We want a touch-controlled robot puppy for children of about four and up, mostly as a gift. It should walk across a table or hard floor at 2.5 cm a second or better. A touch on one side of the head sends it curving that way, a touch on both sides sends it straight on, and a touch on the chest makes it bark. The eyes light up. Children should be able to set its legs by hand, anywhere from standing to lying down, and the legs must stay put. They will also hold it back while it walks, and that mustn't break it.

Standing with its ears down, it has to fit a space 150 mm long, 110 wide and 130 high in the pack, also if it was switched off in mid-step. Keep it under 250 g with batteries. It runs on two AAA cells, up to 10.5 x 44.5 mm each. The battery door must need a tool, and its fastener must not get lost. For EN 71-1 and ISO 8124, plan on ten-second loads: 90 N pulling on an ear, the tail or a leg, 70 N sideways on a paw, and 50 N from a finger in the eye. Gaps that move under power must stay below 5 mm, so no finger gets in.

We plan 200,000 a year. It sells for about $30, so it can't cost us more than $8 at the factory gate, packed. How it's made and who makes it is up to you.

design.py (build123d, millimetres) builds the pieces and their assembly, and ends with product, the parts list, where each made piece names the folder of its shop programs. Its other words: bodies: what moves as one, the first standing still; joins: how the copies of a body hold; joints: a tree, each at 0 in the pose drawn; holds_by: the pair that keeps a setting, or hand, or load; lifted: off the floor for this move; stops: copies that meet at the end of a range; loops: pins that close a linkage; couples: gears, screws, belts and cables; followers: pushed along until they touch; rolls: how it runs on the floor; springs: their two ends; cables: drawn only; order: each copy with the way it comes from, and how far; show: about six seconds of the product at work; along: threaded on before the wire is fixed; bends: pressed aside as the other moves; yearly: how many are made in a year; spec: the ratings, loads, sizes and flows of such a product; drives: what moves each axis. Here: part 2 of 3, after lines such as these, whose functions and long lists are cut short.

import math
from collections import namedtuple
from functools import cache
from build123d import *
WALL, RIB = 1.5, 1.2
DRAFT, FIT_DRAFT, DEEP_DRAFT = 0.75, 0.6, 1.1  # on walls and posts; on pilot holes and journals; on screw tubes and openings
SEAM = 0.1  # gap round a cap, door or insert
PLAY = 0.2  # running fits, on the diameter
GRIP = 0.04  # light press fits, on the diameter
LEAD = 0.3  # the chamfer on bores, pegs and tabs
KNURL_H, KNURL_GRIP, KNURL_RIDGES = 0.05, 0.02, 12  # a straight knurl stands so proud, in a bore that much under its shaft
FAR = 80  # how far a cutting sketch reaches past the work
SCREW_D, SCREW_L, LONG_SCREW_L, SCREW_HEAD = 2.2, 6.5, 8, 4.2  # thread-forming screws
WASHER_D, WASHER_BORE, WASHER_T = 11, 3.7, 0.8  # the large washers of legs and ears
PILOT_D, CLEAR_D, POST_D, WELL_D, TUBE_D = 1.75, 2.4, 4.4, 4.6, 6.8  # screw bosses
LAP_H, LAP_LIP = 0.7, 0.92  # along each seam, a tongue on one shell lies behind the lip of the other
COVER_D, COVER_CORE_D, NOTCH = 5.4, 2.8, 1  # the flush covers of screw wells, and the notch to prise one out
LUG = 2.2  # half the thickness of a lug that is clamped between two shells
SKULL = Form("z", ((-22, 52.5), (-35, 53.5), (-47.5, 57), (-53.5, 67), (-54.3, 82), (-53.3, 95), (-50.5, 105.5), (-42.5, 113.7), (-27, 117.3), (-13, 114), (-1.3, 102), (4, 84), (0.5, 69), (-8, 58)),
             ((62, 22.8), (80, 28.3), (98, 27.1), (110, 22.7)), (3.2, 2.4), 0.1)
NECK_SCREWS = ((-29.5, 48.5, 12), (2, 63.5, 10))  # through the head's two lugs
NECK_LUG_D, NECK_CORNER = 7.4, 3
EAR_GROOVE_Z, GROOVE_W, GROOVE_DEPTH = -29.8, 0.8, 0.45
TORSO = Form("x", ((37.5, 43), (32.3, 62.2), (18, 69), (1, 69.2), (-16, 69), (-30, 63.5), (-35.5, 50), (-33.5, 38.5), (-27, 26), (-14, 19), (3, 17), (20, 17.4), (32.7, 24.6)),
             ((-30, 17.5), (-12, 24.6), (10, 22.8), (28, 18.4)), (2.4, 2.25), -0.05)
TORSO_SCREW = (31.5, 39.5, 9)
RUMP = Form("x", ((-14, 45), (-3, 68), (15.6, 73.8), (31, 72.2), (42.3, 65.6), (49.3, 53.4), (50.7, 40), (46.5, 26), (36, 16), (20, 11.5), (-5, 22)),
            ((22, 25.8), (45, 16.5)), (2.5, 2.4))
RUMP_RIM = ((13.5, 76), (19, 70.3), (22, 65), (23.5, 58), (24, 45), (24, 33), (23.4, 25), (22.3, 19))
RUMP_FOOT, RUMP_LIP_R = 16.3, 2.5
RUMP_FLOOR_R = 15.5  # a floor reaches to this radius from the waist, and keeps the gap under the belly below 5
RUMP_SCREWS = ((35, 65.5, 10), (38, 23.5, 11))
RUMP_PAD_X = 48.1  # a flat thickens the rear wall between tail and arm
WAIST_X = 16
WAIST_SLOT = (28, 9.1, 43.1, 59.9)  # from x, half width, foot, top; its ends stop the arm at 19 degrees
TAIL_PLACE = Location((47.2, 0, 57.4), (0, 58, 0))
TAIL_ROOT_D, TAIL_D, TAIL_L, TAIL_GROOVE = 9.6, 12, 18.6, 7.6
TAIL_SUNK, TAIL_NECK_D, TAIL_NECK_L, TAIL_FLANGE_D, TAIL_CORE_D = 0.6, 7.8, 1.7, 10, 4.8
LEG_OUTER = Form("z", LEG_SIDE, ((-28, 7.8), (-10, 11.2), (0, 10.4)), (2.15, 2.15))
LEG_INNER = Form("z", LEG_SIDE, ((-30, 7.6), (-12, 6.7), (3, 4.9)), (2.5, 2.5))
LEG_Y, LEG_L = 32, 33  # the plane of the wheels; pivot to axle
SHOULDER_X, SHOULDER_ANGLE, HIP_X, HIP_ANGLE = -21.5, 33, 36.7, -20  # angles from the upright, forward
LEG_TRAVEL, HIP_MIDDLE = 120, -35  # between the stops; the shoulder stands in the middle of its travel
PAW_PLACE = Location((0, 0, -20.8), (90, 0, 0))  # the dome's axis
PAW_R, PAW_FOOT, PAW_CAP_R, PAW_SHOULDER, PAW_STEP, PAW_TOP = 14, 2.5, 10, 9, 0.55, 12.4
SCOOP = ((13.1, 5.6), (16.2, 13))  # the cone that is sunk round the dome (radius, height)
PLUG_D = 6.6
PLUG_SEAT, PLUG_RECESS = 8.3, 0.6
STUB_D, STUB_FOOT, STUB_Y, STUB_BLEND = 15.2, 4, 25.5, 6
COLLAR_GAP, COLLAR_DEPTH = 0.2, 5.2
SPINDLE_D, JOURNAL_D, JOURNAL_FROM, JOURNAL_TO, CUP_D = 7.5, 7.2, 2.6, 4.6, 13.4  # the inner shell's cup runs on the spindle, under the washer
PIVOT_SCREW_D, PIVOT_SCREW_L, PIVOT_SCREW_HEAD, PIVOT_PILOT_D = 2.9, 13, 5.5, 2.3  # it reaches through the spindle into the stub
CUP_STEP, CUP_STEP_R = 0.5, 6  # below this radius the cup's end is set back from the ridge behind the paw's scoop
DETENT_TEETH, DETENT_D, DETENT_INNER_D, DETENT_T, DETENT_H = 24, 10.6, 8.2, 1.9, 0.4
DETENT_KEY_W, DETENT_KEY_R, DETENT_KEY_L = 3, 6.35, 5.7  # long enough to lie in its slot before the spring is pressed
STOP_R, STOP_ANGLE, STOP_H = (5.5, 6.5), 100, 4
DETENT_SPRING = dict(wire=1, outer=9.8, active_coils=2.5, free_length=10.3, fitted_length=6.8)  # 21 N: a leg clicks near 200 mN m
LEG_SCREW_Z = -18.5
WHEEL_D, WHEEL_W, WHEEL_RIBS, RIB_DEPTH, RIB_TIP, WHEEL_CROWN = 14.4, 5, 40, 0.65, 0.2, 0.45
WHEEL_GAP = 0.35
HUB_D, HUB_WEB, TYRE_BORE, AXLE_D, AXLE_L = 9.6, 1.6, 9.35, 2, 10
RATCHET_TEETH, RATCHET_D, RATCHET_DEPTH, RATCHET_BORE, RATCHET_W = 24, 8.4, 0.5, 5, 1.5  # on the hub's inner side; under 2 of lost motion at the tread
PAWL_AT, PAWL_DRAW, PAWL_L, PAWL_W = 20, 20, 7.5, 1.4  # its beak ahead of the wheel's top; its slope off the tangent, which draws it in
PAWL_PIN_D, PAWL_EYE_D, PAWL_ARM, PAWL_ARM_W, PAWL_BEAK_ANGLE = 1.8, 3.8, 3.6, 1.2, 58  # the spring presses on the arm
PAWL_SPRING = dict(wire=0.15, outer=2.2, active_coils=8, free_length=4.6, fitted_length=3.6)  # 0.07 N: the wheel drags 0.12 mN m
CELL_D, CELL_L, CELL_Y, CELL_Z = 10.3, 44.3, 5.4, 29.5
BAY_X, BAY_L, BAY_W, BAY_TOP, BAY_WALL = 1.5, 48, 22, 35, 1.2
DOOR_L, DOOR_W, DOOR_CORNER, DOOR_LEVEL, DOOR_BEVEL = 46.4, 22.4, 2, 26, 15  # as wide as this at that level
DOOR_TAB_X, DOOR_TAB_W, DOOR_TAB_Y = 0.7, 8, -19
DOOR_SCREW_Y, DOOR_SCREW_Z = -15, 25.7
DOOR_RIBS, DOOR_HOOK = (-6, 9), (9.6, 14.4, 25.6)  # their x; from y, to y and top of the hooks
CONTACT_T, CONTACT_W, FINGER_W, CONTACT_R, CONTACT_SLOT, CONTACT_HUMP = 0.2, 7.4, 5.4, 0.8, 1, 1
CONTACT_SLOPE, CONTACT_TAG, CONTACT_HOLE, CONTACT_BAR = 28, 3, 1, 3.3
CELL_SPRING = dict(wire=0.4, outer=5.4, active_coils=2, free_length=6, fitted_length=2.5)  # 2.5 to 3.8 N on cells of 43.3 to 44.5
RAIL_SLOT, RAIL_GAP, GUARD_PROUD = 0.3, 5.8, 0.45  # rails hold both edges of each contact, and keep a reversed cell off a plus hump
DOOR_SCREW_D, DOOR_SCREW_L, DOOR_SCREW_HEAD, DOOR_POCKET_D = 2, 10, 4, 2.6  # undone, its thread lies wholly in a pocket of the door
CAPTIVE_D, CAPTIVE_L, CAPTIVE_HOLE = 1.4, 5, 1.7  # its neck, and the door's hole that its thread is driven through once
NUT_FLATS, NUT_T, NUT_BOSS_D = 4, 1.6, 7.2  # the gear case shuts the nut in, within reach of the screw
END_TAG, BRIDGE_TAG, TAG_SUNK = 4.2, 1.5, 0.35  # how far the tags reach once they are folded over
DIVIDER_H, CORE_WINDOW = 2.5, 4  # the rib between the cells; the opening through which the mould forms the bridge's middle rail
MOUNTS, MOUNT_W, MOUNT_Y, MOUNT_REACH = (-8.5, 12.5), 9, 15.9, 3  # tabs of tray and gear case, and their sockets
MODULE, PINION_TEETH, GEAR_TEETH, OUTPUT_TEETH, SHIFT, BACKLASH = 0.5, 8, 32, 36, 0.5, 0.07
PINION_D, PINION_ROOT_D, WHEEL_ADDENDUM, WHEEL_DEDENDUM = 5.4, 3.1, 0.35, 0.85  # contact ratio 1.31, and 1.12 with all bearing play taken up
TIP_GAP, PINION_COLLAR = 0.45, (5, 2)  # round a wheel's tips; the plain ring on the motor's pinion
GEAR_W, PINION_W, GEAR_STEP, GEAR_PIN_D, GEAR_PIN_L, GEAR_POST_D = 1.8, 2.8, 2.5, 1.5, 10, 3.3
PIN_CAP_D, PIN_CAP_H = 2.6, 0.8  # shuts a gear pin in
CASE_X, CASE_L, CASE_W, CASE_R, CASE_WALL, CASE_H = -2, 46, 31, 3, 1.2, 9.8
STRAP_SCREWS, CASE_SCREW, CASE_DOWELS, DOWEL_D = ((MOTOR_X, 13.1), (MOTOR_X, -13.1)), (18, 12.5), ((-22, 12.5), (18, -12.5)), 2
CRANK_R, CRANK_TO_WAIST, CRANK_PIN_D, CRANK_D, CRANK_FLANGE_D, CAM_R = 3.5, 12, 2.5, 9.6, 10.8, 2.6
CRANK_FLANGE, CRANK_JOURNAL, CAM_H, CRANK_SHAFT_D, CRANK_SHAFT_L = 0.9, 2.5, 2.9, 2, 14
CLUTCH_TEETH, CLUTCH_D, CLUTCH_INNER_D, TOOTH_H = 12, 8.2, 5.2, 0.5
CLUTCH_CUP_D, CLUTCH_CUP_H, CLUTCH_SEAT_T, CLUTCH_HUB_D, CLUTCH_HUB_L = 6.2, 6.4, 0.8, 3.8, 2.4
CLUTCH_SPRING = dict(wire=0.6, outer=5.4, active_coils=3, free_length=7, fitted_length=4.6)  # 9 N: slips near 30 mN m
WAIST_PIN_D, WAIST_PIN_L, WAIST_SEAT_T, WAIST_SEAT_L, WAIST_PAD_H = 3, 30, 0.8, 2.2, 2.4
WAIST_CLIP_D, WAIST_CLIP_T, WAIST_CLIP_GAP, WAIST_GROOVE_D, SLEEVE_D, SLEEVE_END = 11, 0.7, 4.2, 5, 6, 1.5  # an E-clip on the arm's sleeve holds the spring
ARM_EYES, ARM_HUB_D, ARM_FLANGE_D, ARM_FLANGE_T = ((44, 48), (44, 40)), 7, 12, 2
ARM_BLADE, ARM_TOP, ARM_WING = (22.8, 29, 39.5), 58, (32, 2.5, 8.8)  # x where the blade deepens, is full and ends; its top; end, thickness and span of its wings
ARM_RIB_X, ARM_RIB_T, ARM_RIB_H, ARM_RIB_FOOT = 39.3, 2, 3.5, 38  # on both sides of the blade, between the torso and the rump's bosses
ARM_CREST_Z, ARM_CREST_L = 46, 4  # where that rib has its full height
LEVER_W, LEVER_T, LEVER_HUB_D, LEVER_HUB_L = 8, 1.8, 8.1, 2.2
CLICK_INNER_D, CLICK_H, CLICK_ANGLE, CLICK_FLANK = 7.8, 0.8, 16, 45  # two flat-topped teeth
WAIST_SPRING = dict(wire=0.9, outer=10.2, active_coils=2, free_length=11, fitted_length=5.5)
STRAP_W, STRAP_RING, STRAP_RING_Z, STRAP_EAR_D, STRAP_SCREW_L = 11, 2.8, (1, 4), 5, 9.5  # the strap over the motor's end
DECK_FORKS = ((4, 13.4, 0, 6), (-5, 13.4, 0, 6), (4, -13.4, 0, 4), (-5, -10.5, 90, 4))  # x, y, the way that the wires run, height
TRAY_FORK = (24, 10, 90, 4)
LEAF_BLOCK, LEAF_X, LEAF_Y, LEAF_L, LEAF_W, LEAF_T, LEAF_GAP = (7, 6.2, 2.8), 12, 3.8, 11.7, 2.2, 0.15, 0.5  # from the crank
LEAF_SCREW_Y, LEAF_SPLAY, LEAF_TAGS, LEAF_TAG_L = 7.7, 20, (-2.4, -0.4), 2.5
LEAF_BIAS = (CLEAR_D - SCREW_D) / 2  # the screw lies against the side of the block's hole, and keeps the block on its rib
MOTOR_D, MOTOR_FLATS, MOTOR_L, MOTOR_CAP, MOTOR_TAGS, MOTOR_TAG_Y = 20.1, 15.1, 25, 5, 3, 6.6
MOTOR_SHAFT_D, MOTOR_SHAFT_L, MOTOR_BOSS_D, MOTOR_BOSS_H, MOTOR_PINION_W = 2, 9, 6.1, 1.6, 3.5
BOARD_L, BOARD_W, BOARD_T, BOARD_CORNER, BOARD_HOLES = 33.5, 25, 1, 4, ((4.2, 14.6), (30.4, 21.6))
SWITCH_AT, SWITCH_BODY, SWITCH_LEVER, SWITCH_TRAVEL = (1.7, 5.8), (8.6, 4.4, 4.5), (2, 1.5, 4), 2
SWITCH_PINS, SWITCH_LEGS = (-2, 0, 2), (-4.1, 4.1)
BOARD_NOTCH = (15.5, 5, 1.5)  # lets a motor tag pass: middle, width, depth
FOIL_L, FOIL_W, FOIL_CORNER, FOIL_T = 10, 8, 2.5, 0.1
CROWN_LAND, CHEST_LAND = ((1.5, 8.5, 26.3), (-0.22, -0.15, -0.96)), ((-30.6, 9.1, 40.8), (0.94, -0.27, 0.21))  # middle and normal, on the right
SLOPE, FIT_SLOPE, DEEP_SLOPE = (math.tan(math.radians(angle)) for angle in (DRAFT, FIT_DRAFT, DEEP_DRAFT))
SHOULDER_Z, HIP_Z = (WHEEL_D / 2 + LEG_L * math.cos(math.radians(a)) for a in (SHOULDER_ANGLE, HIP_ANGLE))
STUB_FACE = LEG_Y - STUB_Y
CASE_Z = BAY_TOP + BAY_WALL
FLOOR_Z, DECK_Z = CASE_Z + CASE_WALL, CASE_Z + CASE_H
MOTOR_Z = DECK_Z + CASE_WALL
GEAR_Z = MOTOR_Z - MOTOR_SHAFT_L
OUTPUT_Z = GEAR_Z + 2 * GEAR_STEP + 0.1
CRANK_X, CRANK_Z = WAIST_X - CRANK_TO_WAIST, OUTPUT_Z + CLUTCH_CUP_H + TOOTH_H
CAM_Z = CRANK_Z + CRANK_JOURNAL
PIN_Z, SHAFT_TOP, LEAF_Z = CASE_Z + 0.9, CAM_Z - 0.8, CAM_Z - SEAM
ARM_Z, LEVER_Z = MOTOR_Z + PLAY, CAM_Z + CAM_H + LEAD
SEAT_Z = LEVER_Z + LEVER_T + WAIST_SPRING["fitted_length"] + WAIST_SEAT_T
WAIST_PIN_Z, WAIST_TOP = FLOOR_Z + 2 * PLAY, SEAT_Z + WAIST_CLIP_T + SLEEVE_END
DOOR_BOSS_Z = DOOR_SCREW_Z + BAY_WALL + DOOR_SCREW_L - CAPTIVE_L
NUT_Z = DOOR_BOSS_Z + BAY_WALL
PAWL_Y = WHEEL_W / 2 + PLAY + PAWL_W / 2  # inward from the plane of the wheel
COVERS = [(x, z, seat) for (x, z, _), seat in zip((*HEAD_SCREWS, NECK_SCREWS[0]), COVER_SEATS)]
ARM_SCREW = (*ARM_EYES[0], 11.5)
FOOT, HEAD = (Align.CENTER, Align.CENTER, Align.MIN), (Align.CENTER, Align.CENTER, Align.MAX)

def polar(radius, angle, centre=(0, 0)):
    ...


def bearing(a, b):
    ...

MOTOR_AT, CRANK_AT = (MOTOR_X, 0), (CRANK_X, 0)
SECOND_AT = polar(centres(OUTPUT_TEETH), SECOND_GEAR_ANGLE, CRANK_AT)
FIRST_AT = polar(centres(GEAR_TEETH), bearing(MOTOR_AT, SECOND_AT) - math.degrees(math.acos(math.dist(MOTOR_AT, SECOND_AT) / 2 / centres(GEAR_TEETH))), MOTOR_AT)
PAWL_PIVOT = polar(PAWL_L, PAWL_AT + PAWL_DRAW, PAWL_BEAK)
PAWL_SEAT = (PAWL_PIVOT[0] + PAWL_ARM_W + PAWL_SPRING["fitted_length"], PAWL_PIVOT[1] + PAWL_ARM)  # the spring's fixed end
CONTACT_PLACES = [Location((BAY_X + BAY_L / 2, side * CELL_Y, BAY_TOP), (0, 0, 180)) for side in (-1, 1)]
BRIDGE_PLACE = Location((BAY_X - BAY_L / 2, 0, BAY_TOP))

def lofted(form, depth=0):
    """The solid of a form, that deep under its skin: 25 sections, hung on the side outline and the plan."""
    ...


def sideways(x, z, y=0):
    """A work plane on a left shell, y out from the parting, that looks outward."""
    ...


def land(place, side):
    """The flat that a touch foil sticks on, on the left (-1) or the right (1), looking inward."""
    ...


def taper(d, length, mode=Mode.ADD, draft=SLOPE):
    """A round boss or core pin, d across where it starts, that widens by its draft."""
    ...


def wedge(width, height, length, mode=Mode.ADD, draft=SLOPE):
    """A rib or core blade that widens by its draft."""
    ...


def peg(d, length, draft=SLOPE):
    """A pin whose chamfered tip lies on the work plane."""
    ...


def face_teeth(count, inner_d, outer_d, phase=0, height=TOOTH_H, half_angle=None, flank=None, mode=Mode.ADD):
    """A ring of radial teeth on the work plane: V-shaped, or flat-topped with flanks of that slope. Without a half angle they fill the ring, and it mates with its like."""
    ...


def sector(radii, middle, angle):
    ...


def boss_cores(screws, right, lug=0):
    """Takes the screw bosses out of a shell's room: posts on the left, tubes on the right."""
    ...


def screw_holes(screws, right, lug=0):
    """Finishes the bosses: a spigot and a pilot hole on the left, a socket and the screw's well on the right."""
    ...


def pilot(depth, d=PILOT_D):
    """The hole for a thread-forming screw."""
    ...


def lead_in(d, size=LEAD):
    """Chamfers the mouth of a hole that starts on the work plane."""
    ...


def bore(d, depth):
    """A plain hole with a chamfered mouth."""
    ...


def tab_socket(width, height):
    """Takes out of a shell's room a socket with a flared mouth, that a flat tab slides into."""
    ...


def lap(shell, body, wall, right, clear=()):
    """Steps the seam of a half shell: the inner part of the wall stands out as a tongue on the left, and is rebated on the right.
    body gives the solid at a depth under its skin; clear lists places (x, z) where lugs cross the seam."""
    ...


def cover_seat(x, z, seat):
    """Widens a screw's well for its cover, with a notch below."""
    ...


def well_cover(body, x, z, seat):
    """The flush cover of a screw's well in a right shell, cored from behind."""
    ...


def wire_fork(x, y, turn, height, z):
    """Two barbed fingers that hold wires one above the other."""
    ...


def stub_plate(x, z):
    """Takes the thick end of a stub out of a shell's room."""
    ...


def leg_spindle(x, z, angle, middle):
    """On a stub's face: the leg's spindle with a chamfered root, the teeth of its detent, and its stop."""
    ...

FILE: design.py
# ---------------------------------------------------------------- torso, rump and tail

@cache
def with_stub(form, x, z, depth=0):
    """A body with its left leg's stub, blended in on the outside."""
    with BuildPart() as body:
        add(lofted(form, depth))
        with Locations(sideways(x, z, STUB_FOOT)):
            taper(STUB_D + 1 - 2 * depth, STUB_Y - STUB_FOOT + (-depth if depth else STUB_BLEND), draft=-1.5 * SLOPE)
        if not depth:
            cone = body.faces().filter_by(GeomType.CONE)[0]
            fillet([e for e in cone.edges() if e.geom_type == GeomType.BSPLINE], STUB_BLEND)
            with Locations(sideways(x, z, STUB_Y)):
                Cylinder(STUB_D, 2 * STUB_BLEND, align=FOOT, mode=Mode.SUBTRACT)
    return body.part


@cache
def door_outline(tab, gap=0):
    """The battery door from below, drawn up through the belly."""
    grow = gap + 12 * math.tan(math.radians(DOOR_BEVEL))
    with BuildPart() as outline:
        with BuildSketch(Plane.XY.offset(DOOR_LEVEL - 12)):
            with BuildLine(Pos(BAY_X, 0)):  # its ends lean, as draft for the torso's halves
                long, wide = DOOR_L / 2 + grow, DOOR_W / 2 + grow
                FilletPolyline((long, 0), (long - DEEP_SLOPE * wide, wide), (DEEP_SLOPE * wide - long, wide), (-long, 0), radius=DOOR_CORNER + grow)
                mirror(about=Plane.XZ)
            make_face()
        extrude(amount=17, taper=DOOR_BEVEL)
        if tab:
            with BuildSketch(Plane.XY.offset(DOOR_LEVEL - 12)):
                with Locations((DOOR_TAB_X, DOOR_TAB_Y / 2)):
                    SlotOverall(-DOOR_TAB_Y + 2 * grow, DOOR_TAB_W + 2 * grow, rotation=90)
            extrude(amount=17, taper=DOOR_BEVEL)
    return outline.part


@cache
def waist_opening():
    start, half, foot, top = WAIST_SLOT
    with BuildPart() as opening:
        with Locations(sideways(start + 6, (foot + top) / 2, half).reverse()):
            wedge(12, top - foot, half + 1)
    return opening.part


@cache
def torso_half(right):
    with BuildPart() as half:
        add(with_stub(TORSO, SHOULDER_X, SHOULDER_Z))
        split(bisect_by=Plane.XZ)
        add(lofted(SKULL, -SEAM), mode=Mode.SUBTRACT)
        with BuildPart(mode=Mode.SUBTRACT):
            add(with_stub(TORSO, SHOULDER_X, SHOULDER_Z, WALL))
            add([door_outline(not right, SEAM), waist_opening()])
            stub_plate(SHOULDER_X, SHOULDER_Z)
            boss_cores(NECK_SCREWS, right, LUG)
            boss_cores([TORSO_SCREW], right)
            with Locations(*[sideways(x, CASE_Z, MOUNT_Y) for x in MOUNTS]):
                tab_socket(MOUNT_W, BAY_WALL + CASE_WALL)
            with Locations(sideways(WAIST_X, WAIST_TOP + PLAY + WAIST_PAD_H / 2)):  # the waist pin's upper bearing
                wedge(SLEEVE_D + 1, WAIST_PAD_H, FAR / 4, Mode.SUBTRACT)
            with Locations((WAIST_X, 0, WAIST_TOP)):
                Cylinder((WAIST_PIN_D + SEAM) / 2, WAIST_PIN_Z + WAIST_PIN_L + SEAM - WAIST_TOP, align=FOOT)
            if not right:
                with Locations(land(CHEST_LAND, -1)):
                    Cylinder(FOIL_W, 3, align=HEAD, mode=Mode.SUBTRACT)
        lap(half.part, lambda depth: lofted(TORSO, depth), WALL, right, [(WAIST_X, WAIST_TOP + WAIST_PAD_H)])
        leg_spindle(SHOULDER_X, SHOULDER_Z, SHOULDER_ANGLE, SHOULDER_ANGLE)
        screw_holes(NECK_SCREWS, right, LUG)
        screw_holes([TORSO_SCREW], right)
        if right:
            cover_seat(*COVERS[2])
            mirror(about=Plane.XZ, mode=Mode.REPLACE)
    return half.part


def make_left_torso():
    return torso_half(False)


def make_right_torso():
    return torso_half(True)


def make_neck_cover():
    return well_cover(lambda depth: with_stub(TORSO, SHOULDER_X, SHOULDER_Z, depth), *COVERS[2])


@cache
def tail_socket():
    with BuildPart() as socket:
        with Locations(TAIL_PLACE * Pos(0, 0, -TAIL_SUNK)):
            Cylinder(TAIL_ROOT_D / 2 + SEAM, 6, align=FOOT)
            Cylinder(TAIL_NECK_D / 2 + SEAM / 2, 2 * TAIL_NECK_L, align=HEAD)
    return socket.part


@cache
def rump_outline():
    """What lies behind the rump's rim and above its foot, on the left."""
    with BuildPart() as outline:
        with BuildSketch(Plane.XZ):
            with BuildLine():
                rim = Spline(*RUMP_RIM)
                lip = TangentArc(rim @ 1, (RUMP_RIM[-1][0] + RUMP_LIP_R, RUMP_FOOT), tangent=rim % 1)
                Polyline(lip @ 1, (FAR, RUMP_FOOT + 1), (FAR, RUMP_RIM[0][1]), rim @ 0)
            make_face()
        extrude(amount=FAR, dir=(SLOPE, -1, SLOPE))
    return outline.part


@cache
def rump_half(right):
    peg_x, peg_z = ARM_EYES[1]
    with BuildPart() as half:
        add(rump_outline())
        add(with_stub(RUMP, HIP_X, HIP_Z), mode=Mode.INTERSECT)
        with BuildPart(mode=Mode.SUBTRACT):
            add(with_stub(RUMP, HIP_X, HIP_Z, WALL))
            with Locations(TAIL_PLACE * Location((0, 0, SEAM - TAIL_SUNK - TAIL_NECK_L), (DRAFT, 0, 0))):  # a flat for the tail's flange
                Cylinder(FAR / 4, 5, align=FOOT, mode=Mode.SUBTRACT)
            with Locations(Location((RUMP_PAD_X, 0, peg_z), (0, 0, -DRAFT))):
                Box(FAR, FAR, FAR, align=(Align.MIN, Align.CENTER, Align.CENTER), mode=Mode.SUBTRACT)
            with BuildPart(mode=Mode.SUBTRACT):  # the floor
                with Locations(sideways(HIP_X, RUMP_FOOT - FAR / 16, -1)):
                    wedge(FAR, FAR / 8 + 2 * WALL, FAR / 2)
                with Locations((WAIST_X, 0, RUMP_FOOT)):
                    Cylinder(RUMP_FLOOR_R, FAR / 2, mode=Mode.SUBTRACT)
            add(tail_socket())
            stub_plate(HIP_X, HIP_Z)
            boss_cores(RUMP_SCREWS, right)
            boss_cores([ARM_SCREW], right, LUG)
            with Locations(sideways(peg_x, peg_z, LUG)):
                taper(POST_D + 1, FAR / 2, Mode.SUBTRACT)
            with Locations(*[sideways(x + POST_D, z, LUG + PLAY) for x, z in ARM_EYES]):  # ribs tie the arm's bosses to the wall behind
                wedge(2 * POST_D, RIB, FAR / 2, Mode.SUBTRACT)
        lap(half.part, lambda depth: lofted(RUMP, depth), WALL, right, [(TAIL_PLACE.position.X, TAIL_PLACE.position.Z), (RUMP_FLOOR_R + WAIST_X + 2, RUMP_FOOT)])
        if right:  # the rebate runs out through the thick rear wall
            with BuildPart(mode=Mode.SUBTRACT):
                with Locations((RUMP_PAD_X + 1, 0, peg_z)):
                    Box(3, 2 * (LAP_H + SEAM), FAR / 3)
                add(lofted(RUMP, WALL), mode=Mode.INTERSECT)
        leg_spindle(HIP_X, HIP_Z, HIP_ANGLE, HIP_MIDDLE)
        screw_holes(RUMP_SCREWS, right)
        screw_holes([ARM_SCREW], right, LUG)
        with Locations(sideways(peg_x, peg_z, SEAM)):
            peg(POST_D - 2 * SLOPE * LUG, LUG)
            taper(CLEAR_D, 12, Mode.SUBTRACT, -SLOPE)
        if right:
            mirror(about=Plane.XZ, mode=Mode.REPLACE)
    return half.part


def make_left_rump():
    return rump_half(False)


def make_right_rump():
    return rump_half(True)


@cache
def tail_core():
    with BuildPart() as core:
        with Locations((0, 0, -FAR / 4)):
            taper(TAIL_CORE_D + 0.4, FAR / 4 + TAIL_L - 2.5, draft=-SLOPE)
        fillet(core.edges().sort_by(Axis.Z)[-1], 1.8)
    return core.part


def make_tail():
    neck, ball = -TAIL_SUNK - TAIL_NECK_L, TAIL_L - TAIL_D / 2
    with BuildPart() as tail:
        with BuildSketch(Plane.XZ):
            with BuildLine():
                club = Spline((TAIL_ROOT_D / 2, -TAIL_SUNK), (TAIL_D / 2, ball), tangents=((0.1, 1), (0, 1)))
                TangentArc(club @ 1, (0, TAIL_L), tangent=(0, 1))
                Polyline((0, TAIL_L), (0, neck - RIB), (TAIL_FLANGE_D / 2, neck - RIB), (TAIL_FLANGE_D / 2, neck), (TAIL_NECK_D / 2, neck), (TAIL_NECK_D / 2, -TAIL_SUNK), club @ 0)
            make_face()
            with Locations((TAIL_D / 2 - 0.25 - GROOVE_DEPTH, TAIL_GROOVE)):
                Rectangle(2, GROOVE_W - 0.2, align=(Align.MIN, Align.CENTER), mode=Mode.SUBTRACT)
        revolve(axis=Axis.Z)
        add(tail_core(), mode=Mode.SUBTRACT)
    return tail.part


# ---------------------------------------------------------------- legs

@cache
def outer_leg_body(depth=0):
    """The outer side of a leg, with the paw's dome in its scoop."""
    (inner_r, inner_h), (outer_r, outer_h) = [(r + 0.7 * depth, h - 0.8 * depth) for r, h in SCOOP]
    step = 0 if depth else PAW_STEP
    with BuildPart() as dome:
        with BuildSketch(Plane.XZ):
            with BuildLine():
                side = Polyline((0, PAW_TOP - depth), (0, 0), (PAW_R - depth, 0), (PAW_R - depth, PAW_FOOT))
                shoulder = TangentArc(side @ 1, (PAW_CAP_R - 0.45 * depth, PAW_SHOULDER - 0.9 * depth), tangent=(0, 1))
                edge = shoulder @ 1 + Vector(-step / 3, step)
                if step:
                    Line(shoulder @ 1, edge)
                TangentArc(side @ 0, edge, tangent=(1, 0))
            make_face()
        revolve(axis=Axis.Z)
    with BuildPart() as body:
        add(lofted(LEG_OUTER, depth))
        with Locations(PAW_PLACE * Pos(0, 0, inner_h)):
            Cone(inner_r, outer_r, outer_h - inner_h, align=FOOT, mode=Mode.SUBTRACT)
        add(PAW_PLACE * dome.part)
    return body.part


@cache
def wheel_slot(ratchet=False):
    with BuildPart() as slot:
        with Locations(sideways(0, -LEG_L)):
            Cylinder(WHEEL_D / 2 + WHEEL_GAP, WHEEL_W + 2 * WHEEL_GAP)
            if ratchet:
                Cylinder(RATCHET_D / 2 + WHEEL_GAP, WHEEL_W / 2 + RATCHET_W + WHEEL_GAP, align=FOOT)
    return slot.part


def pawl_pins(y):
    """One on each side, so that the same shells serve left and right legs."""
    return [sideways(side * PAWL_PIVOT[0], PAWL_PIVOT[1], y) for side in (1, -1)]

def make_outer_leg():
    """Wheel, pawl, spring and washer are laid into this shell. Its posts reach past the tyre to the ratchet."""
    seat_x, seat_z = PAWL_SEAT
    pocket, rim = PAWL_SPRING["outer"] + PLAY, 2 * LAP_LIP + SEAM
    with BuildPart() as shell:
        add(outer_leg_body())
        split(bisect_by=Plane.XZ)
        with BuildPart(mode=Mode.SUBTRACT):
            loft([Pos(0, -y, 0) * section(lofted(LEG_INNER, rim + DEEP_SLOPE * y), Plane.XZ) for y in (0, PAW_TOP)], ruled=True)  # the wall thickens under the tongue
            add(outer_leg_body(WALL), mode=Mode.INTERSECT)
            add(wheel_slot())
            with Locations(sideways(0, 0, JOURNAL_TO + LEAD + WASHER_T)):  # the screw's well, whose end backs the washer
                taper(PLUG_D + 2 * RIB, 15, Mode.SUBTRACT)
            with Locations(sideways(0, 0, JOURNAL_TO + LEAD)), PolarLocations((WASHER_D + PLAY + RIB) / 2, 3, 30):  # three ribs centre it
                wedge(RIB, RIB, 15, Mode.SUBTRACT)
            with Locations(sideways(0, LEG_SCREW_Z), sideways(0, -LEG_L, WHEEL_W / 2 + WHEEL_GAP)):
                taper(POST_D, 15, Mode.SUBTRACT)
        lap(shell.part, lambda depth: lofted(LEG_INNER, depth), rim, False)
        with BuildPart():
            with Locations(*pawl_pins(PAWL_W / 2 + SEAM - PAWL_Y)):
                taper(PAWL_PIN_D + RIB, 15)
            with Locations(*[sideways(side * seat_x, seat_z, -PAWL_Y - LEAD) for side in (1, -1)]):
                wedge(2, pocket + 1.8, 15)
            add(outer_leg_body(WALL / 2), mode=Mode.INTERSECT)
        with Locations(*[sideways(side * (seat_x - 1.5), seat_z, pocket / 2 - PAWL_Y) for side in (1, -1)]):  # the spring's pocket
            Box(3, pocket, pocket, align=HEAD, mode=Mode.SUBTRACT)
        with Locations(*pawl_pins(-PAWL_Y - PAWL_W / 2 - WALL)):
            peg(PAWL_PIN_D - SEAM / 2, PAWL_W + WALL + SEAM, FIT_SLOPE)
        screw_holes([(0, LEG_SCREW_Z, 9)], False)
        with Locations(sideways(0, -LEG_L, WHEEL_W / 2 + WHEEL_GAP)):
            bore(AXLE_D + SEAM, (AXLE_L + SEAM - WHEEL_W) / 2 - WHEEL_GAP)
        with Locations(sideways(0, 0, JOURNAL_TO + LEAD)):
            taper(PIVOT_SCREW_HEAD + 2 * PLAY, 15, Mode.SUBTRACT, FIT_SLOPE)
        with Locations(sideways(0, 0, PLUG_SEAT)):
            Cylinder(PLUG_D / 2, 5, align=FOOT, mode=Mode.SUBTRACT)
        with Locations(sideways(0, -PLUG_D / 2, PLUG_SEAT + 1)):
            Box(NOTCH, 2 * NOTCH, 5, align=FOOT, mode=Mode.SUBTRACT)
    return shell.part


def make_inner_leg():
    collar_y, mouth = STUB_FACE - COLLAR_GAP, sideways(0, 0, STUB_FACE - COLLAR_GAP).reverse()
    with BuildPart() as shell:
        add(lofted(LEG_INNER))
        split(bisect_by=Plane.XZ)
        with Locations(mouth):
            taper(STUB_D, COLLAR_DEPTH)
        with BuildPart(mode=Mode.SUBTRACT):
            add(lofted(LEG_INNER, WALL))
            add(wheel_slot(True))
            with Locations(sideways(0, 0, collar_y - COLLAR_DEPTH)):  # walls the stop's groove
                taper(STUB_D, COLLAR_DEPTH, Mode.SUBTRACT)
            with Locations(sideways(0, -LEG_L, WHEEL_W / 2 + WHEEL_GAP)):
                taper(POST_D, 10, Mode.SUBTRACT)
            with Locations(*pawl_pins(PAWL_Y + PAWL_W / 2 + SEAM)):
                taper(POST_D, 10, Mode.SUBTRACT)
            boss_cores([(0, LEG_SCREW_Z, 0)], True)
        lap(shell.part, lambda depth: lofted(LEG_INNER, depth), WALL, True)
        with Locations(sideways(0, 0, -JOURNAL_TO)):  # the cup that holds ring and spring
            peg(CUP_D, JOURNAL_TO + collar_y - SEAM, FIT_SLOPE)
            with Locations((0, RIB - CUP_D / 2)):  # a rib round the key's slot
                wedge(DETENT_KEY_W + 2 * RIB, 2 * (DETENT_KEY_R + 2 * RIB) - CUP_D, JOURNAL_TO + collar_y - COLLAR_DEPTH / 2)
            with Locations((0, -CUP_STEP_R)):
                Box(CUP_D, CUP_STEP_R, CUP_STEP, align=(Align.CENTER, Align.MAX, Align.MIN), mode=Mode.SUBTRACT)
        screw_holes([(0, LEG_SCREW_Z, 0)], True)
        with Locations(mouth):
            taper(DETENT_D + 2 * PLAY, collar_y + JOURNAL_FROM, Mode.SUBTRACT, -FIT_SLOPE)
            lead_in(DETENT_D + 2 * PLAY)
        with Locations(sideways(0, 0, -JOURNAL_FROM).reverse()):
            bore(JOURNAL_D + PLAY, JOURNAL_TO - JOURNAL_FROM)
        with Locations(sideways(0, -DETENT_KEY_R - PLAY + WALL, collar_y).reverse()):  # the slot for the ring's key
            wedge(DETENT_KEY_W + PLAY + SEAM, 2 * WALL, DETENT_KEY_L + 2 * DETENT_H + PLAY, Mode.SUBTRACT, -FIT_SLOPE)
            wedge(DETENT_KEY_W + PLAY + SEAM + 2 * LEAD, 2 * WALL + 2 * LEAD, LEAD + SEAM, Mode.SUBTRACT, -1)
        groove = sector((DETENT_D / 2, STOP_R[1] + 1.5 * SEAM), 90, LEG_TRAVEL + STOP_ANGLE)
        extrude(sideways(0, 0, STUB_FACE) * groove, -STOP_H - PLAY, taper=FIT_DRAFT, mode=Mode.SUBTRACT)
        with Locations(*pawl_pins(PAWL_Y + PAWL_W / 2 + SEAM)):
            bore(PAWL_PIN_D + SEAM, WALL)
        with Locations(sideways(0, -LEG_L, WHEEL_W / 2 + WHEEL_GAP)):
            bore(AXLE_D + SEAM, (AXLE_L + SEAM - WHEEL_W) / 2 - WHEEL_GAP)
        mirror(about=Plane.XZ, mode=Mode.REPLACE)
    return shell.part


def make_pivot_plug():
    with BuildPart() as plug:
        with Locations(sideways(0, 0, PLUG_SEAT)):
            Cylinder((PLUG_D - SEAM) / 2, 5, align=FOOT)
        chamfer(plug.edges().sort_by(Axis.Y)[-1], LEAD)
        add(lofted(LEG_OUTER, -0.15), mode=Mode.INTERSECT)
        with Locations(sideways(0, 0, PLUG_SEAT)):
            Cylinder(SCREW_HEAD / 2, PLUG_RECESS, align=FOOT, mode=Mode.SUBTRACT)
    return plug.part


def make_detent_ring():
    with BuildPart() as ring:
        with BuildSketch():
            Circle(DETENT_D / 2)
            Rectangle(DETENT_KEY_W, DETENT_KEY_R, align=(Align.CENTER, Align.MIN))
        extrude(amount=-DETENT_T)
        with Locations(hanging(0, DETENT_KEY_R - RIB / 2, -DETENT_T)):  # the key runs on beside the spring
            wedge(DETENT_KEY_W, RIB, DETENT_KEY_L - DETENT_T, draft=-SLOPE)
        chamfer(ring.faces().sort_by(Axis.Z)[0].edges(), LEAD)
        with Locations(hanging(0, 0, 0)):
            bore(SPINDLE_D + PLAY, DETENT_T)
        face_teeth(DETENT_TEETH, DETENT_INNER_D + SEAM, DETENT_D - PLAY, height=DETENT_H)
    return ring.part


def make_tyre():
    pitch, tip = 360 / WHEEL_RIBS, math.degrees(RIB_TIP / WHEEL_D)
    rib = ((WHEEL_D / 2 - RIB_DEPTH, 0), (WHEEL_D / 2, pitch / 2 - tip), (WHEEL_D / 2, pitch / 2 + tip))
    with BuildPart() as tyre:
        with BuildSketch(Plane.XZ):
            with BuildLine():
                bore, edge, side = TYRE_BORE / 2, WHEEL_D / 2 - WHEEL_CROWN, WHEEL_W / 2
                Polyline((edge, side), (bore, side), (bore, -side), (edge, -side), (WHEEL_D / 2 + SEAM, -side / 3), (WHEEL_D / 2 + SEAM, side / 3), close=True)
            make_face()
        revolve(axis=Axis.Z)
        with BuildSketch():
            Polygon(*[polar(r, a + k * pitch) for k in range(WHEEL_RIBS) for r, a in rib], align=None)
        extrude(amount=WHEEL_W, both=True, mode=Mode.INTERSECT)
    return tyre.part


def wheel_hub(side):
    """The ratchet stands on the side toward the body. Rolling forward is anticlockwise about z."""
    pitch, root = 360 / RATCHET_TEETH, RATCHET_D / 2 - RATCHET_DEPTH
    tooth = ((root, 0), (root, pitch / 8), (RATCHET_D / 2, pitch / 8), (RATCHET_D / 2, pitch / 4))  # gap, steep face, land; the ramp follows
    with BuildPart() as hub:
        Cylinder(HUB_D / 2, WHEEL_W)
        chamfer(hub.edges().filter_by(GeomType.CIRCLE), LEAD)
        with Locations((0, 0, -HUB_WEB / 2)):
            Cylinder(HUB_D / 2 - RIB, WHEEL_W, align=HEAD, mode=Mode.SUBTRACT)
        Cylinder(POST_D / 2, WHEEL_W + WHEEL_GAP)
        with BuildSketch(Plane.XY.offset(WHEEL_W / 2)):
            Polygon(*[polar(r, 90 + PAWL_AT + a + k * pitch - pitch / 12) for k in range(RATCHET_TEETH) for r, a in tooth], align=None)
            Circle(RATCHET_BORE / 2, mode=Mode.SUBTRACT)
        extrude(amount=RATCHET_W)
        with Locations(Location((0, 0, -(WHEEL_W + WHEEL_GAP) / 2)), hanging(0, 0, (WHEEL_W + WHEEL_GAP) / 2)):
            bore(AXLE_D + PLAY / 2, WHEEL_W)
        if side < 0:
            mirror(about=Plane.XY, mode=Mode.REPLACE)
    return hub.part


def make_left_wheel_hub():
    return wheel_hub(-1)


def make_right_wheel_hub():
    return wheel_hub(1)


def make_pawl():
    """About its pin, with its beak in the ratchet. The pip on its arm holds the spring."""
    beak, out = polar(PAWL_L, 180 + PAWL_AT + PAWL_DRAW), 90 + PAWL_AT
    throat, brow = polar(1, out - PAWL_BEAK_ANGLE, beak), polar(1.4, out, beak)
    with BuildPart() as pawl:
        with BuildSketch() as outline:
            Polygon(beak, throat, polar(1, out - 160), polar(1.3, out + 20), brow, align=None)
            fillet(outline.vertices().sort_by_distance(beak)[0], SEAM / 2)
            Circle(PAWL_EYE_D / 2)
            Rectangle(PAWL_ARM_W, PAWL_ARM + 1, align=Align.MIN)
            with Locations((PAWL_ARM_W, PAWL_ARM)):
                Rectangle(1.6, 1)
        extrude(amount=PAWL_W / 2, both=True)
        with Locations(Location((0, 0, -PAWL_W / 2)), hanging(0, 0, PAWL_W / 2)):
            bore(PAWL_PIN_D + PLAY, PAWL_W)
    return pawl.part


# ---------------------------------------------------------------- battery bay

def hanging(x, y, z):
    """A work plane that looks down."""
    return Plane((x, y, z), x_dir=(1, 0, 0), z_dir=(0, 0, -1))


def mount_tabs(z, thickness):
    with BuildSketch(Plane.XY.offset(z), mode=Mode.PRIVATE) as tabs:
        with Locations(*[(x, 0) for x in MOUNTS]):
            Rectangle(MOUNT_W, 2 * (MOUNT_Y + MOUNT_REACH - PLAY))
        chamfer(tabs.vertices(), 2 * LEAD)
    extrude(tabs.sketch, thickness)


def contact_rails(end):
    """Across one end of the bay: a bar with a window for each cell, and behind it the slots that the contacts slide up."""
    proud, back = CONTACT_HUMP + GUARD_PROUD, end * BAY_L / 2
    with BuildPart(hanging(BAY_X, 0, BAY_TOP)) as rails:
        with Locations((back, 0)):
            wedge(2 * proud, BAY_W + WALL, BAY_TOP - CELL_Z + FINGER_W / 2, draft=-FIT_SLOPE)
            with GridLocations(0, 2 * CELL_Y, 1, 2):
                wedge(3 * proud, RAIL_GAP, FAR / 4, Mode.SUBTRACT)
                wedge(2 * RAIL_SLOT, CONTACT_W + PLAY, FAR / 4, Mode.SUBTRACT, FIT_SLOPE)
            if end < 0:
                wedge(2 * RAIL_SLOT, 2 * CELL_Y, FAR / 4, Mode.SUBTRACT, FIT_SLOPE)
    return rails.part


def make_battery_tray():
    with BuildPart() as tray:
        with Locations(hanging(BAY_X, 0, BAY_TOP)):
            Box(BAY_L + 2 * WALL, BAY_W + 2 * WALL, BAY_WALL, align=HEAD)
            wedge(BAY_L + 2 * WALL, BAY_W + 2 * WALL, FAR / 4, draft=-SLOPE)
            wedge(BAY_L, BAY_W, FAR / 4, Mode.SUBTRACT)
            Box(BAY_L - 2 * CONTACT_HUMP, RIB, DIVIDER_H, align=FOOT)
            with Locations((-BAY_L / 2 - WALL / 2, 0)):
                wedge(WALL + PLAY, CORE_WINDOW, FAR / 4, Mode.SUBTRACT)
        add([contact_rails(end) for end in (-1, 1)])
        add(lofted(TORSO, WALL + 0.15), mode=Mode.INTERSECT)
        mount_tabs(BAY_TOP, BAY_WALL)
        wall, socket = (BAY_W + WALL) / 2, MOUNT_Y - PLAY
        with Locations(*[hanging(x, side * (wall + socket) / 2, BAY_TOP) for x in MOUNTS for side in (-1, 1)]):  # gussets
            wedge(RIB, socket - wall, socket - wall, draft=-SLOPE)
        with Locations(hanging(DOOR_TAB_X, DOOR_SCREW_Y, CASE_Z)):
            taper(NUT_BOSS_D, CASE_Z - DOOR_BOSS_Z, draft=-SLOPE)
        with Locations(hanging(DOOR_TAB_X, DOOR_SCREW_Y, DOOR_BOSS_Z)):
            wedge(TUBE_D + 0.8, TUBE_D + 3, FAR / 4, Mode.SUBTRACT)
        with Locations((DOOR_TAB_X, DOOR_SCREW_Y, DOOR_BOSS_Z)):
            bore(CLEAR_D, BAY_WALL)
        with BuildSketch(Plane((DOOR_TAB_X, DOOR_SCREW_Y, NUT_Z))) as pocket:  # the nut is pressed down onto its floor
            RegularPolygon((NUT_FLATS - GRIP) / 2, 6, major_radius=False)
        extrude(amount=NUT_T, mode=Mode.SUBTRACT)
        extrude(Pos(0, 0, NUT_T) * pocket.sketch, CASE_Z - NUT_Z - NUT_T, taper=-5, mode=Mode.SUBTRACT)
        wire_fork(*TRAY_FORK, CASE_Z)
        with Locations(*[hanging(x, BAY_W / 2, DOOR_HOOK[2] + 1) for x in DOOR_RIBS]):
            wedge(RIB + 0.6, 3 * WALL, FAR / 4, Mode.SUBTRACT)
        with Locations(*CONTACT_PLACES, BRIDGE_PLACE):
            Box(CONTACT_SLOT, CONTACT_TAG + SEAM, BAY_WALL, align=(Align.MIN, Align.CENTER, Align.MIN), mode=Mode.SUBTRACT)
            with Locations((0, 0, BAY_WALL)):
                Box(2 * WALL, CONTACT_TAG + SEAM, TAG_SUNK, align=(Align.MAX, Align.CENTER, Align.MAX), mode=Mode.SUBTRACT)
    return tray.part


def make_battery_door():
    start, end, top = DOOR_HOOK
    with BuildPart() as ribs:
        with Locations(*[hanging(x, 0, CELL_Z - CELL_D / 2 - SEAM) for x in DOOR_RIBS]):
            wedge(RIB, BAY_W - 1, 10)
        with Locations(*[hanging(x, (start + end) / 2, top) for x in DOOR_RIBS]):
            wedge(RIB - 0.04, end - start, 10)
        with Locations(hanging(DOOR_TAB_X, DOOR_SCREW_Y, DOOR_SCREW_Z + BAY_WALL)):
            taper(TUBE_D, 10)
        with Locations(hanging(DOOR_TAB_X, DOOR_SCREW_Y, DOOR_BOSS_Z)):
            peg(POST_D + PLAY, DOOR_BOSS_Z - DOOR_SCREW_Z)
        with BuildPart(mode=Mode.INTERSECT):
            add(door_outline(True, -0.05))
            add(lofted(TORSO, WALL / 2), mode=Mode.INTERSECT)
            add(lofted(TORSO, WALL + SEAM))
    with BuildPart() as door:
        add(door_outline(True))
        add(lofted(TORSO), mode=Mode.INTERSECT)
        add(lofted(TORSO, WALL), mode=Mode.SUBTRACT)
        add(ribs.part)
        with Locations(hanging(DOOR_TAB_X, DOOR_SCREW_Y, DOOR_SCREW_Z)):
            taper(WELL_D, 10, Mode.SUBTRACT)
            Cylinder(CAPTIVE_HOLE / 2, BAY_WALL, align=HEAD, mode=Mode.SUBTRACT)
        with Locations((DOOR_TAB_X, DOOR_SCREW_Y, DOOR_SCREW_Z + BAY_WALL)):
            taper(DOOR_POCKET_D, 10, Mode.SUBTRACT)
    return door.part


def finger_line():
    """The middle line of a plus finger (out from the wall, up from the ceiling): root, knee, crest, and tip back on the wall."""
    slope, radius = math.radians(CONTACT_SLOPE), CONTACT_R + CONTACT_T / 2
    rise = CONTACT_HUMP - CONTACT_T + radius * (1 / math.cos(slope) - 1)
    crest = (CONTACT_T / 2 + rise, CELL_Z - BAY_TOP)
    return (CONTACT_T / 2, 0), (CONTACT_T / 2, crest[1] + rise / math.tan(slope)), crest, (CONTACT_T / 2, crest[1] - rise / math.tan(slope))


def tag_line(reach):
    """The middle line of a tag: up through the ceiling, and folded back over the wall."""
    top = BAY_WALL - TAG_SUNK + SEAM + CONTACT_T / 2
    return (CONTACT_T / 2, 0), (CONTACT_T / 2, top), (-reach, top)


def bent_strip(line, radius, width):
    with BuildPart() as strip:
        with BuildLine(Plane.XZ) as path:
            FilletPolyline(*line, radius=radius + CONTACT_T / 2)
        with BuildSketch(Plane.XY.shift_origin((CONTACT_T / 2, 0, 0))):
            Rectangle(CONTACT_T, width)
        sweep(path=path.wire())
    return strip.part


def contact(reach, plus=None, minus=None):
    """A bar whose ends lie in the rails, with a humped finger at y = plus and a flat plate for a spring at y = minus.
    Its back lies on x = 0 and its shoulder on z = 0."""
    hung = (Align.MIN, Align.CENTER, Align.MAX)
    with BuildPart() as strip:
        add(bent_strip(tag_line(reach), CONTACT_T, CONTACT_TAG))
        Box(CONTACT_T, CONTACT_W + (plus or 0) - (minus or 0), CONTACT_BAR, align=hung)
        if plus is not None:
            with Locations((0, plus, 0)):
                add(bent_strip(finger_line(), CONTACT_R, FINGER_W))
        if minus is not None:
            with Locations((0, minus, 0)):
                Box(CONTACT_T, CONTACT_W, BAY_TOP - CELL_Z + FINGER_W / 2 + LEAD, align=hung)
        if reach == END_TAG:
            with Locations((CONTACT_TAG / 2 - reach, 0, 0)):
                Cylinder(CONTACT_HOLE / 2, BAY_WALL, align=FOOT, mode=Mode.SUBTRACT)
    return strip.part


def make_plus_contact():
    return contact(END_TAG, plus=0)


def make_minus_contact():
    return contact(END_TAG, minus=0)


def make_bridge_contact():
    return contact(BRIDGE_TAG, plus=CELL_Y, minus=-CELL_Y)


# ---------------------------------------------------------------- gearbox

def spur(teeth):
    """Involute teeth of 20 degrees, one of them on +x. Pinions are shifted out, and wheels in."""
    pitch, pressure = MODULE * teeth / 2, math.radians(20)
    base = pitch * math.cos(pressure)
    if teeth == PINION_TEETH:
        shift, thinned, root, tip = SHIFT, 0, PINION_ROOT_D / 2, PINION_D / 2
    else:
        shift, thinned, root, tip = -SHIFT, BACKLASH, pitch - WHEEL_DEDENDUM, pitch + WHEEL_ADDENDUM

    def half_angle(r):
        roll = math.acos(min(base / r, 1))
        return math.degrees((math.pi / 2 + 2 * shift * math.tan(pressure) - thinned / MODULE) / teeth + math.tan(pressure) - pressure - math.tan(roll) + roll)

    with BuildSketch() as wheel:
        with BuildLine():
            for k in range(teeth):
                at = 360 * k / teeth
                rise, fall = ([polar(r, at + side * half_angle(r)) for r in (root, base, (base + tip) / 2, tip)] for side in (-1, 1))
                for flank in (rise, fall):
                    Line(*flank[:2])
                    ThreePointArc(*flank[1:])
                Line(rise[-1], fall[-1])
                Line(fall[0], polar(root, at + 360 / teeth - half_angle(root)))
        make_face()
    return wheel.sketch


def meshed(wheel_at, teeth, turn, pinion_at):
    """How far a pinion is turned to mesh with a wheel that is turned so far."""
    line = bearing(wheel_at, pinion_at)
    return line + 180 + (180 + (line - turn) * teeth) / PINION_TEETH


def make_pinion():
    """The shaft's knurl lies in the collar, and only its plain end under the teeth."""
    collar_d, collar_l = PINION_COLLAR
    with BuildPart() as pinion:
        extrude(spur(PINION_TEETH), MOTOR_PINION_W)
        with Locations((0, 0, MOTOR_PINION_W)):
            Cylinder(collar_d / 2, collar_l, align=FOOT)
        with Locations(hanging(0, 0, MOTOR_PINION_W + collar_l)):
            bore(MOTOR_SHAFT_D - KNURL_GRIP, MOTOR_PINION_W + collar_l)
    return pinion.part


def make_gear():
    with BuildPart() as gear:
        extrude(spur(GEAR_TEETH), GEAR_W)
        extrude(spur(PINION_TEETH), GEAR_W + PINION_W)
        bore(GEAR_PIN_D + SEAM, GEAR_W + PINION_W)
    return gear.part


def make_output_gear():
    """It runs on the seat's flange in the plane of its teeth, and on the crank's hub above."""
    with BuildPart() as gear:
        extrude(spur(OUTPUT_TEETH), GEAR_W)
        taper(CLUTCH_D + 3 * PLAY, CLUTCH_CUP_H, draft=-SLOPE)
        with Locations((0, 0, CLUTCH_CUP_H)):
            face_teeth(CLUTCH_TEETH, CLUTCH_INNER_D, CLUTCH_D, 180 / CLUTCH_TEETH)
        taper(CLUTCH_CUP_D, CLUTCH_SEAT_T + CLUTCH_SPRING["fitted_length"], Mode.SUBTRACT, -SLOPE)
        with Locations(hanging(0, 0, CLUTCH_CUP_H)):
            bore(CLUTCH_HUB_D + SEAM, CLUTCH_CUP_H)
    return gear.part


def make_spring_seat():
    length = CRANK_Z - CLUTCH_HUB_L - OUTPUT_Z
    with BuildPart() as seat:
        Cylinder((CLUTCH_CUP_D - 1.2 * SEAM) / 2, CLUTCH_SEAT_T, align=FOOT)
        chamfer(seat.edges().sort_by(Axis.Z)[-1], LEAD)
        taper(CLUTCH_HUB_D + SEAM, length, draft=-SLOPE)
        with Locations(hanging(0, 0, length)):
            bore(CRANK_SHAFT_D - KNURL_GRIP, length)
    return seat.part


def make_crank():
    """Clutch teeth below; above them the journal, the cam for the leaf switches, and the pin."""
    with BuildPart() as crank:
        Cylinder(CRANK_FLANGE_D / 2, CRANK_FLANGE, align=FOOT)
        Cylinder(CRANK_D / 2, CRANK_JOURNAL, align=FOOT)
        with Locations((CAM_R + 0.02 - CRANK_D / 2, 0, CRANK_JOURNAL)):
            Cylinder(CAM_R, CAM_H, align=FOOT)
        with Locations((-CRANK_R, 0, CRANK_JOURNAL)):
            Cylinder(CRANK_PIN_D / 2, LEVER_Z + LEVER_T + CLICK_H - CAM_Z, align=FOOT)
        chamfer(crank.edges().sort_by(Axis.Z)[-1], LEAD)
        with Locations(hanging(0, 0, 0)):
            face_teeth(CLUTCH_TEETH, CLUTCH_INNER_D, CLUTCH_D)
            Cylinder(CLUTCH_HUB_D / 2, CLUTCH_HUB_L, align=FOOT)
        with Locations((0, 0, -CLUTCH_HUB_L)):
            bore(CRANK_SHAFT_D - KNURL_GRIP, CLUTCH_HUB_L + SHAFT_TOP - CRANK_Z)
    return crank.part


def case_outline(grow=0):
    with BuildSketch() as outline:
        with Locations((CASE_X, 0)):
            RectangleRounded(CASE_L + 2 * grow, CASE_W + 2 * grow, CASE_R + grow)
    return outline.sketch


def make_gear_case():
    posts = (  # place, diameter, top, hole, foot of the hole
        (FIRST_AT, GEAR_POST_D, GEAR_Z - SEAM, GEAR_PIN_D + SEAM / 2, PIN_Z),
        (SECOND_AT, GEAR_POST_D, GEAR_Z + GEAR_STEP - SEAM, GEAR_PIN_D + SEAM / 2, PIN_Z),
        (CRANK_AT, POST_D, OUTPUT_Z - SEAM / 2, CRANK_SHAFT_D + SEAM / 2, FLOOR_Z),
        ((WAIST_X, 0), WAIST_PIN_D + 2, OUTPUT_Z - 1, WAIST_PIN_D + SEAM / 2, WAIST_PIN_Z))
    with BuildPart() as case:
        extrude(Pos(0, 0, CASE_Z) * case_outline(), CASE_WALL)
        extrude(Pos(0, 0, FLOOR_Z) * case_outline(), DECK_Z - FLOOR_Z, taper=DRAFT)
        extrude(Pos(0, 0, DECK_Z) * case_outline(-CASE_WALL), FLOOR_Z - DECK_Z, taper=DRAFT, mode=Mode.SUBTRACT)
        mount_tabs(CASE_Z, CASE_WALL)
        with Locations(*[hanging(*at, DECK_Z) for at in (*STRAP_SCREWS, CASE_SCREW)]):
            taper(POST_D, DECK_Z - FLOOR_Z)
            pilot(DECK_Z - FLOOR_Z)
        for at in CASE_DOWELS:  # they locate the deck, and with it the motor and the upper bearings
            with Locations(hanging(*at, DECK_Z)):
                taper(2 * (CASE_R - CASE_WALL + SEAM), DECK_Z - FLOOR_Z)
            with Locations(hanging(*at, MOTOR_Z + LEAD)):
                peg(DOWEL_D, CASE_WALL + LEAD, 0)
        for at, d, top, hole, foot in posts:
            with Locations(hanging(*at, top)):
                taper(d, top - FLOOR_Z)
                bore(hole, top - foot)
        with Locations((*FIRST_AT, GEAR_Z - SEAM)):  # the second post is cut back from the first wheel's teeth
            taper(MODULE * GEAR_TEETH + 2 * (WHEEL_ADDENDUM + TIP_GAP), GEAR_STEP, Mode.SUBTRACT)
    return case.part


def motor_outline(grow=0):
    with BuildSketch() as outline:
        Circle(MOTOR_D / 2 + grow)
        Rectangle(2 * MOTOR_D, MOTOR_FLATS + 2 * grow, mode=Mode.INTERSECT)
    return outline.sketch


def make_motor_strap():
    """A stirrup over the motor's end, which takes its rear boss and keys its flats. Its ring clears the caps of the gear pins."""
    foot, top = STRAP_RING_Z
    under = MOTOR_L + SEAM / 2
    inside = MOTOR_FLATS + SEAM + 2 * SLOPE * under
    with BuildPart() as strap:
        with BuildSketch(Plane.XY.offset(foot)):
            Circle(MOTOR_D / 2 + STRAP_RING)
            Rectangle(inside + 2 * RIB, FAR, mode=Mode.INTERSECT)
        extrude(amount=top - foot)
        with Locations(hanging(0, 0, under + WALL)):
            wedge(inside + 2 * RIB - 2 * SLOPE * (under + WALL - foot), STRAP_W, under + WALL - foot)
        with Locations(*[(0, y) for _, y in STRAP_SCREWS]):
            taper(STRAP_EAR_D, top, draft=-SLOPE)
            bore(CLEAR_D, top)
        with BuildPart(mode=Mode.SUBTRACT):
            wedge(inside, FAR, under, draft=-SLOPE)
            Cylinder(MOTOR_D / 2 + 2 * PLAY, under, align=FOOT, mode=Mode.INTERSECT)
        with Locations((0, 0, under)):
            bore(MOTOR_BOSS_D + SEAM, WALL)
    return strap.part


def leaf_frame(side):
    """The leaf switches are splayed about the crank, clear of the waist."""
    return Location((*CRANK_AT, 0), (0, 0, side * LEAF_SPLAY)) * Pos(LEAF_X, side * LEAF_SCREW_Y)

def make_gear_deck():
    turret, room = CAM_Z - PLAY - DECK_Z, CRANK_FLANGE_D + 1
    with BuildPart() as deck:
        extrude(Pos(0, 0, DECK_Z) * case_outline(), CASE_WALL)
        with Locations(hanging(*MOTOR_AT, MOTOR_Z)):
            bore(MOTOR_BOSS_D + SEAM / 2, CASE_WALL)
        with Locations((*CRANK_AT, DECK_Z)):
            taper(room + 2 * CASE_WALL, turret, draft=-SLOPE)
            taper(room, turret - CASE_WALL, Mode.SUBTRACT, -SLOPE)
        with Locations((*CRANK_AT, DECK_Z + turret - CASE_WALL)):
            bore(CRANK_D + PLAY, CASE_WALL)
        for at, foot in ((FIRST_AT, GEAR_Z), (SECOND_AT, GEAR_Z + GEAR_STEP)):
            with Locations((*at, foot + GEAR_W + PINION_W + PLAY)):
                length = MOTOR_Z - (foot + GEAR_W + PINION_W + PLAY)
                taper(GEAR_POST_D + SEAM, length)
                bore(GEAR_PIN_D + SEAM / 2, length)
            with Locations((*at, MOTOR_Z)):
                Cylinder(PIN_CAP_D / 2, PIN_CAP_H, align=FOOT)
        with Locations((WAIST_X, 0, DECK_Z)):
            Cylinder(ARM_HUB_D / 2, ARM_Z - DECK_Z, align=FOOT)
        with Locations(hanging(WAIST_X, 0, ARM_Z)):
            bore(WAIST_PIN_D + SEAM / 2, ARM_Z - DECK_Z)
        for side in (-1, 1):  # a post for each leaf switch, and a rib along its side that keeps it from turning
            with Locations(leaf_frame(side) * hanging(0, -side * LEAF_BIAS, LEAF_Z).location):
                taper(POST_D, LEAF_Z - MOTOR_Z)
                pilot(LEAF_Z - DECK_Z)
            with Locations(leaf_frame(side) * hanging(0, side * ((POST_D - RIB) / 2 - LEAF_BLOCK[1] - SLOPE * WALL), LEAF_Z + WALL).location):
                wedge(LEAF_BLOCK[0], RIB, LEAF_Z + WALL - MOTOR_Z)
        for fork in DECK_FORKS:
            wire_fork(*fork, MOTOR_Z)
        with Locations(*[(*at, DECK_Z) for at in (*STRAP_SCREWS, CASE_SCREW)]):
            Cylinder(CLEAR_D / 2, CASE_WALL, align=FOOT, mode=Mode.SUBTRACT)
        with Locations(*[(*at, DECK_Z) for at in CASE_DOWELS]):
            bore(DOWEL_D + SEAM / 2, CASE_WALL)
    return deck.part


def make_waist_arm():
    """A hub that turns on the waist pin, with two grooves in its flange and a sleeve for lever, spring and clip.
    Its deep blade bears the rump's roll, and ends in a cross rib and two eyes that the rump clamps."""
    (upper, lower), (start, full, end), (wing, wing_t, wing_w) = ARM_EYES, ARM_BLADE, ARM_WING
    root, foot, neck, rib_front = ARM_Z + PLAY, WAIST_SLOT[2] + 0.5, LEVER_Z - PLAY, ARM_RIB_X - ARM_RIB_T / 2
    with BuildPart() as arm:
        with BuildSketch(Plane.XZ):
            Polygon((WAIST_X, root), (start, root), (full, foot), (rib_front, foot), (rib_front, ARM_RIB_FOOT), (lower[0], ARM_RIB_FOOT),
                    polar(NECK_LUG_D / 2 - SEAM, 35, upper), (end, ARM_TOP), (full, ARM_TOP), (start, neck), (WAIST_X, neck), align=None)
            with Locations((upper[0], (upper[1] + lower[1]) / 2)):
                SlotCenterToCenter(upper[1] - lower[1], NECK_LUG_D, rotation=90)
            with Locations(upper, lower):
                Circle((POST_D + PLAY) / 2, mode=Mode.SUBTRACT)
        extrude(amount=LUG, both=True)
        with BuildSketch(sideways(ARM_RIB_X, (ARM_RIB_FOOT + neck) / 2, LUG)):
            Rectangle(ARM_RIB_T, neck - ARM_RIB_FOOT)
        with BuildSketch(sideways(ARM_RIB_X, ARM_CREST_Z, LUG + ARM_RIB_H)):
            Rectangle(ARM_RIB_T - 2 * SLOPE * ARM_RIB_H, ARM_CREST_L)
        rib = loft()
        mirror(rib, about=Plane.XZ)
        with BuildSketch(Plane.XY.offset(root), Plane.XY.offset(neck - wing_t)):
            Polygon((WAIST_X, -wing_w / 2), (wing, -LUG), (wing, LUG), (WAIST_X, wing_w / 2), align=None)
        extrude(amount=wing_t)
        with Locations(hanging(WAIST_X, 0, LEVER_Z)):
            Cylinder(ARM_HUB_D / 2, LEVER_Z - ARM_Z, align=FOOT)
            Cylinder(ARM_FLANGE_D / 2, ARM_FLANGE_T, align=FOOT)
            face_teeth(2, CLICK_INNER_D, ARM_FLANGE_D + 1, 90, CLICK_H, CLICK_ANGLE, CLICK_FLANK, Mode.SUBTRACT)
        with Locations(hanging(WAIST_X, 0, WAIST_TOP)):
            peg(SLEEVE_D, WAIST_TOP - LEVER_Z, 0)
        with BuildSketch(Plane((WAIST_X, 0, SEAT_Z))):
            Circle(SLEEVE_D)
            Circle(WAIST_GROOVE_D / 2, mode=Mode.SUBTRACT)
        extrude(amount=WAIST_CLIP_T + SEAM / 2, mode=Mode.SUBTRACT)
        with Locations((WAIST_X, 0, ARM_Z)):
            bore(WAIST_PIN_D + SEAM, WAIST_TOP - ARM_Z)
    return arm.part


def make_waist_lever():
    """The crank's pin runs in its slot, and its two teeth drive the arm. They click out when a hand forces the rump,
    and drop back in when the motor next swings the arm to a stop."""
    with BuildPart() as lever:
        with BuildSketch():
            Circle(ARM_FLANGE_D / 2)
            with Locations((-(CRANK_TO_WAIST + CRANK_R) / 2, 0)):
                SlotCenterToCenter(CRANK_TO_WAIST + CRANK_R, LEVER_W)
            with Locations((-CRANK_TO_WAIST, 0)):
                SlotCenterToCenter(2 * CRANK_R + 3 * PLAY, CRANK_PIN_D + PLAY, mode=Mode.SUBTRACT)
        extrude(amount=LEVER_T)
        taper(LEVER_HUB_D, LEVER_T + LEVER_HUB_L, draft=-SLOPE)
        bore(SLEEVE_D + PLAY, LEVER_T + LEVER_HUB_L)
        with Locations(hanging(0, 0, 0)):
            face_teeth(2, CLICK_INNER_D + 2 * PLAY, ARM_FLANGE_D - PLAY, 90, CLICK_H, CLICK_ANGLE, CLICK_FLANK)
    return lever.part


def make_waist_seat():
    """Centres the lever's spring, and lies against the clip."""
    with BuildPart() as seat:
        Cylinder(WAIST_SPRING["outer"] / 2 + PLAY, WAIST_SEAT_T, align=FOOT)
        taper(LEVER_HUB_D, WAIST_SEAT_L, draft=-SLOPE)
        with Locations(hanging(0, 0, WAIST_SEAT_L)):
            bore(SLEEVE_D + PLAY, WAIST_SEAT_L)
    return seat.part


def coil(spring):
    """A coil spring as fitted, drawn as its envelope"""
    with BuildPart() as tube:
        Cylinder(spring["outer"] / 2, spring["fitted_length"], align=FOOT)
        Cylinder(spring["outer"] / 2 - spring["wire"], spring["fitted_length"], align=FOOT, mode=Mode.SUBTRACT)
    return tube.part


def make_clutch_spring():
    return coil(CLUTCH_SPRING)


def make_detent_spring():
    return coil(DETENT_SPRING)


def make_waist_spring():
    return coil(WAIST_SPRING)


def make_pawl_spring():
    return coil(PAWL_SPRING)


def make_cell_spring():
    return coil(CELL_SPRING)


# ---------------------------------------------------------------- electrics

def pins_of(plug):
    return [(plug.at[0] + plug.pitch * (k - (plug.ways - 1) / 2), plug.at[1]) for k in range(plug.ways)]


def board_outline():
    at, width, depth = BOARD_NOTCH
    return ((0, 0), (at - width / 2 - depth, 0), (at - width / 2, depth), (at + width / 2, depth), (at + width / 2 + depth, 0),
            (BOARD_L, 0), (BOARD_L, BOARD_W), (BOARD_CORNER, BOARD_W), (0, BOARD_W - BOARD_CORNER))


def switch_holes():
    return [((SWITCH_AT[0], SWITCH_AT[1] - x), d) for row, d in ((SWITCH_PINS, 0.9), (SWITCH_LEGS, 1.5)) for x in row]
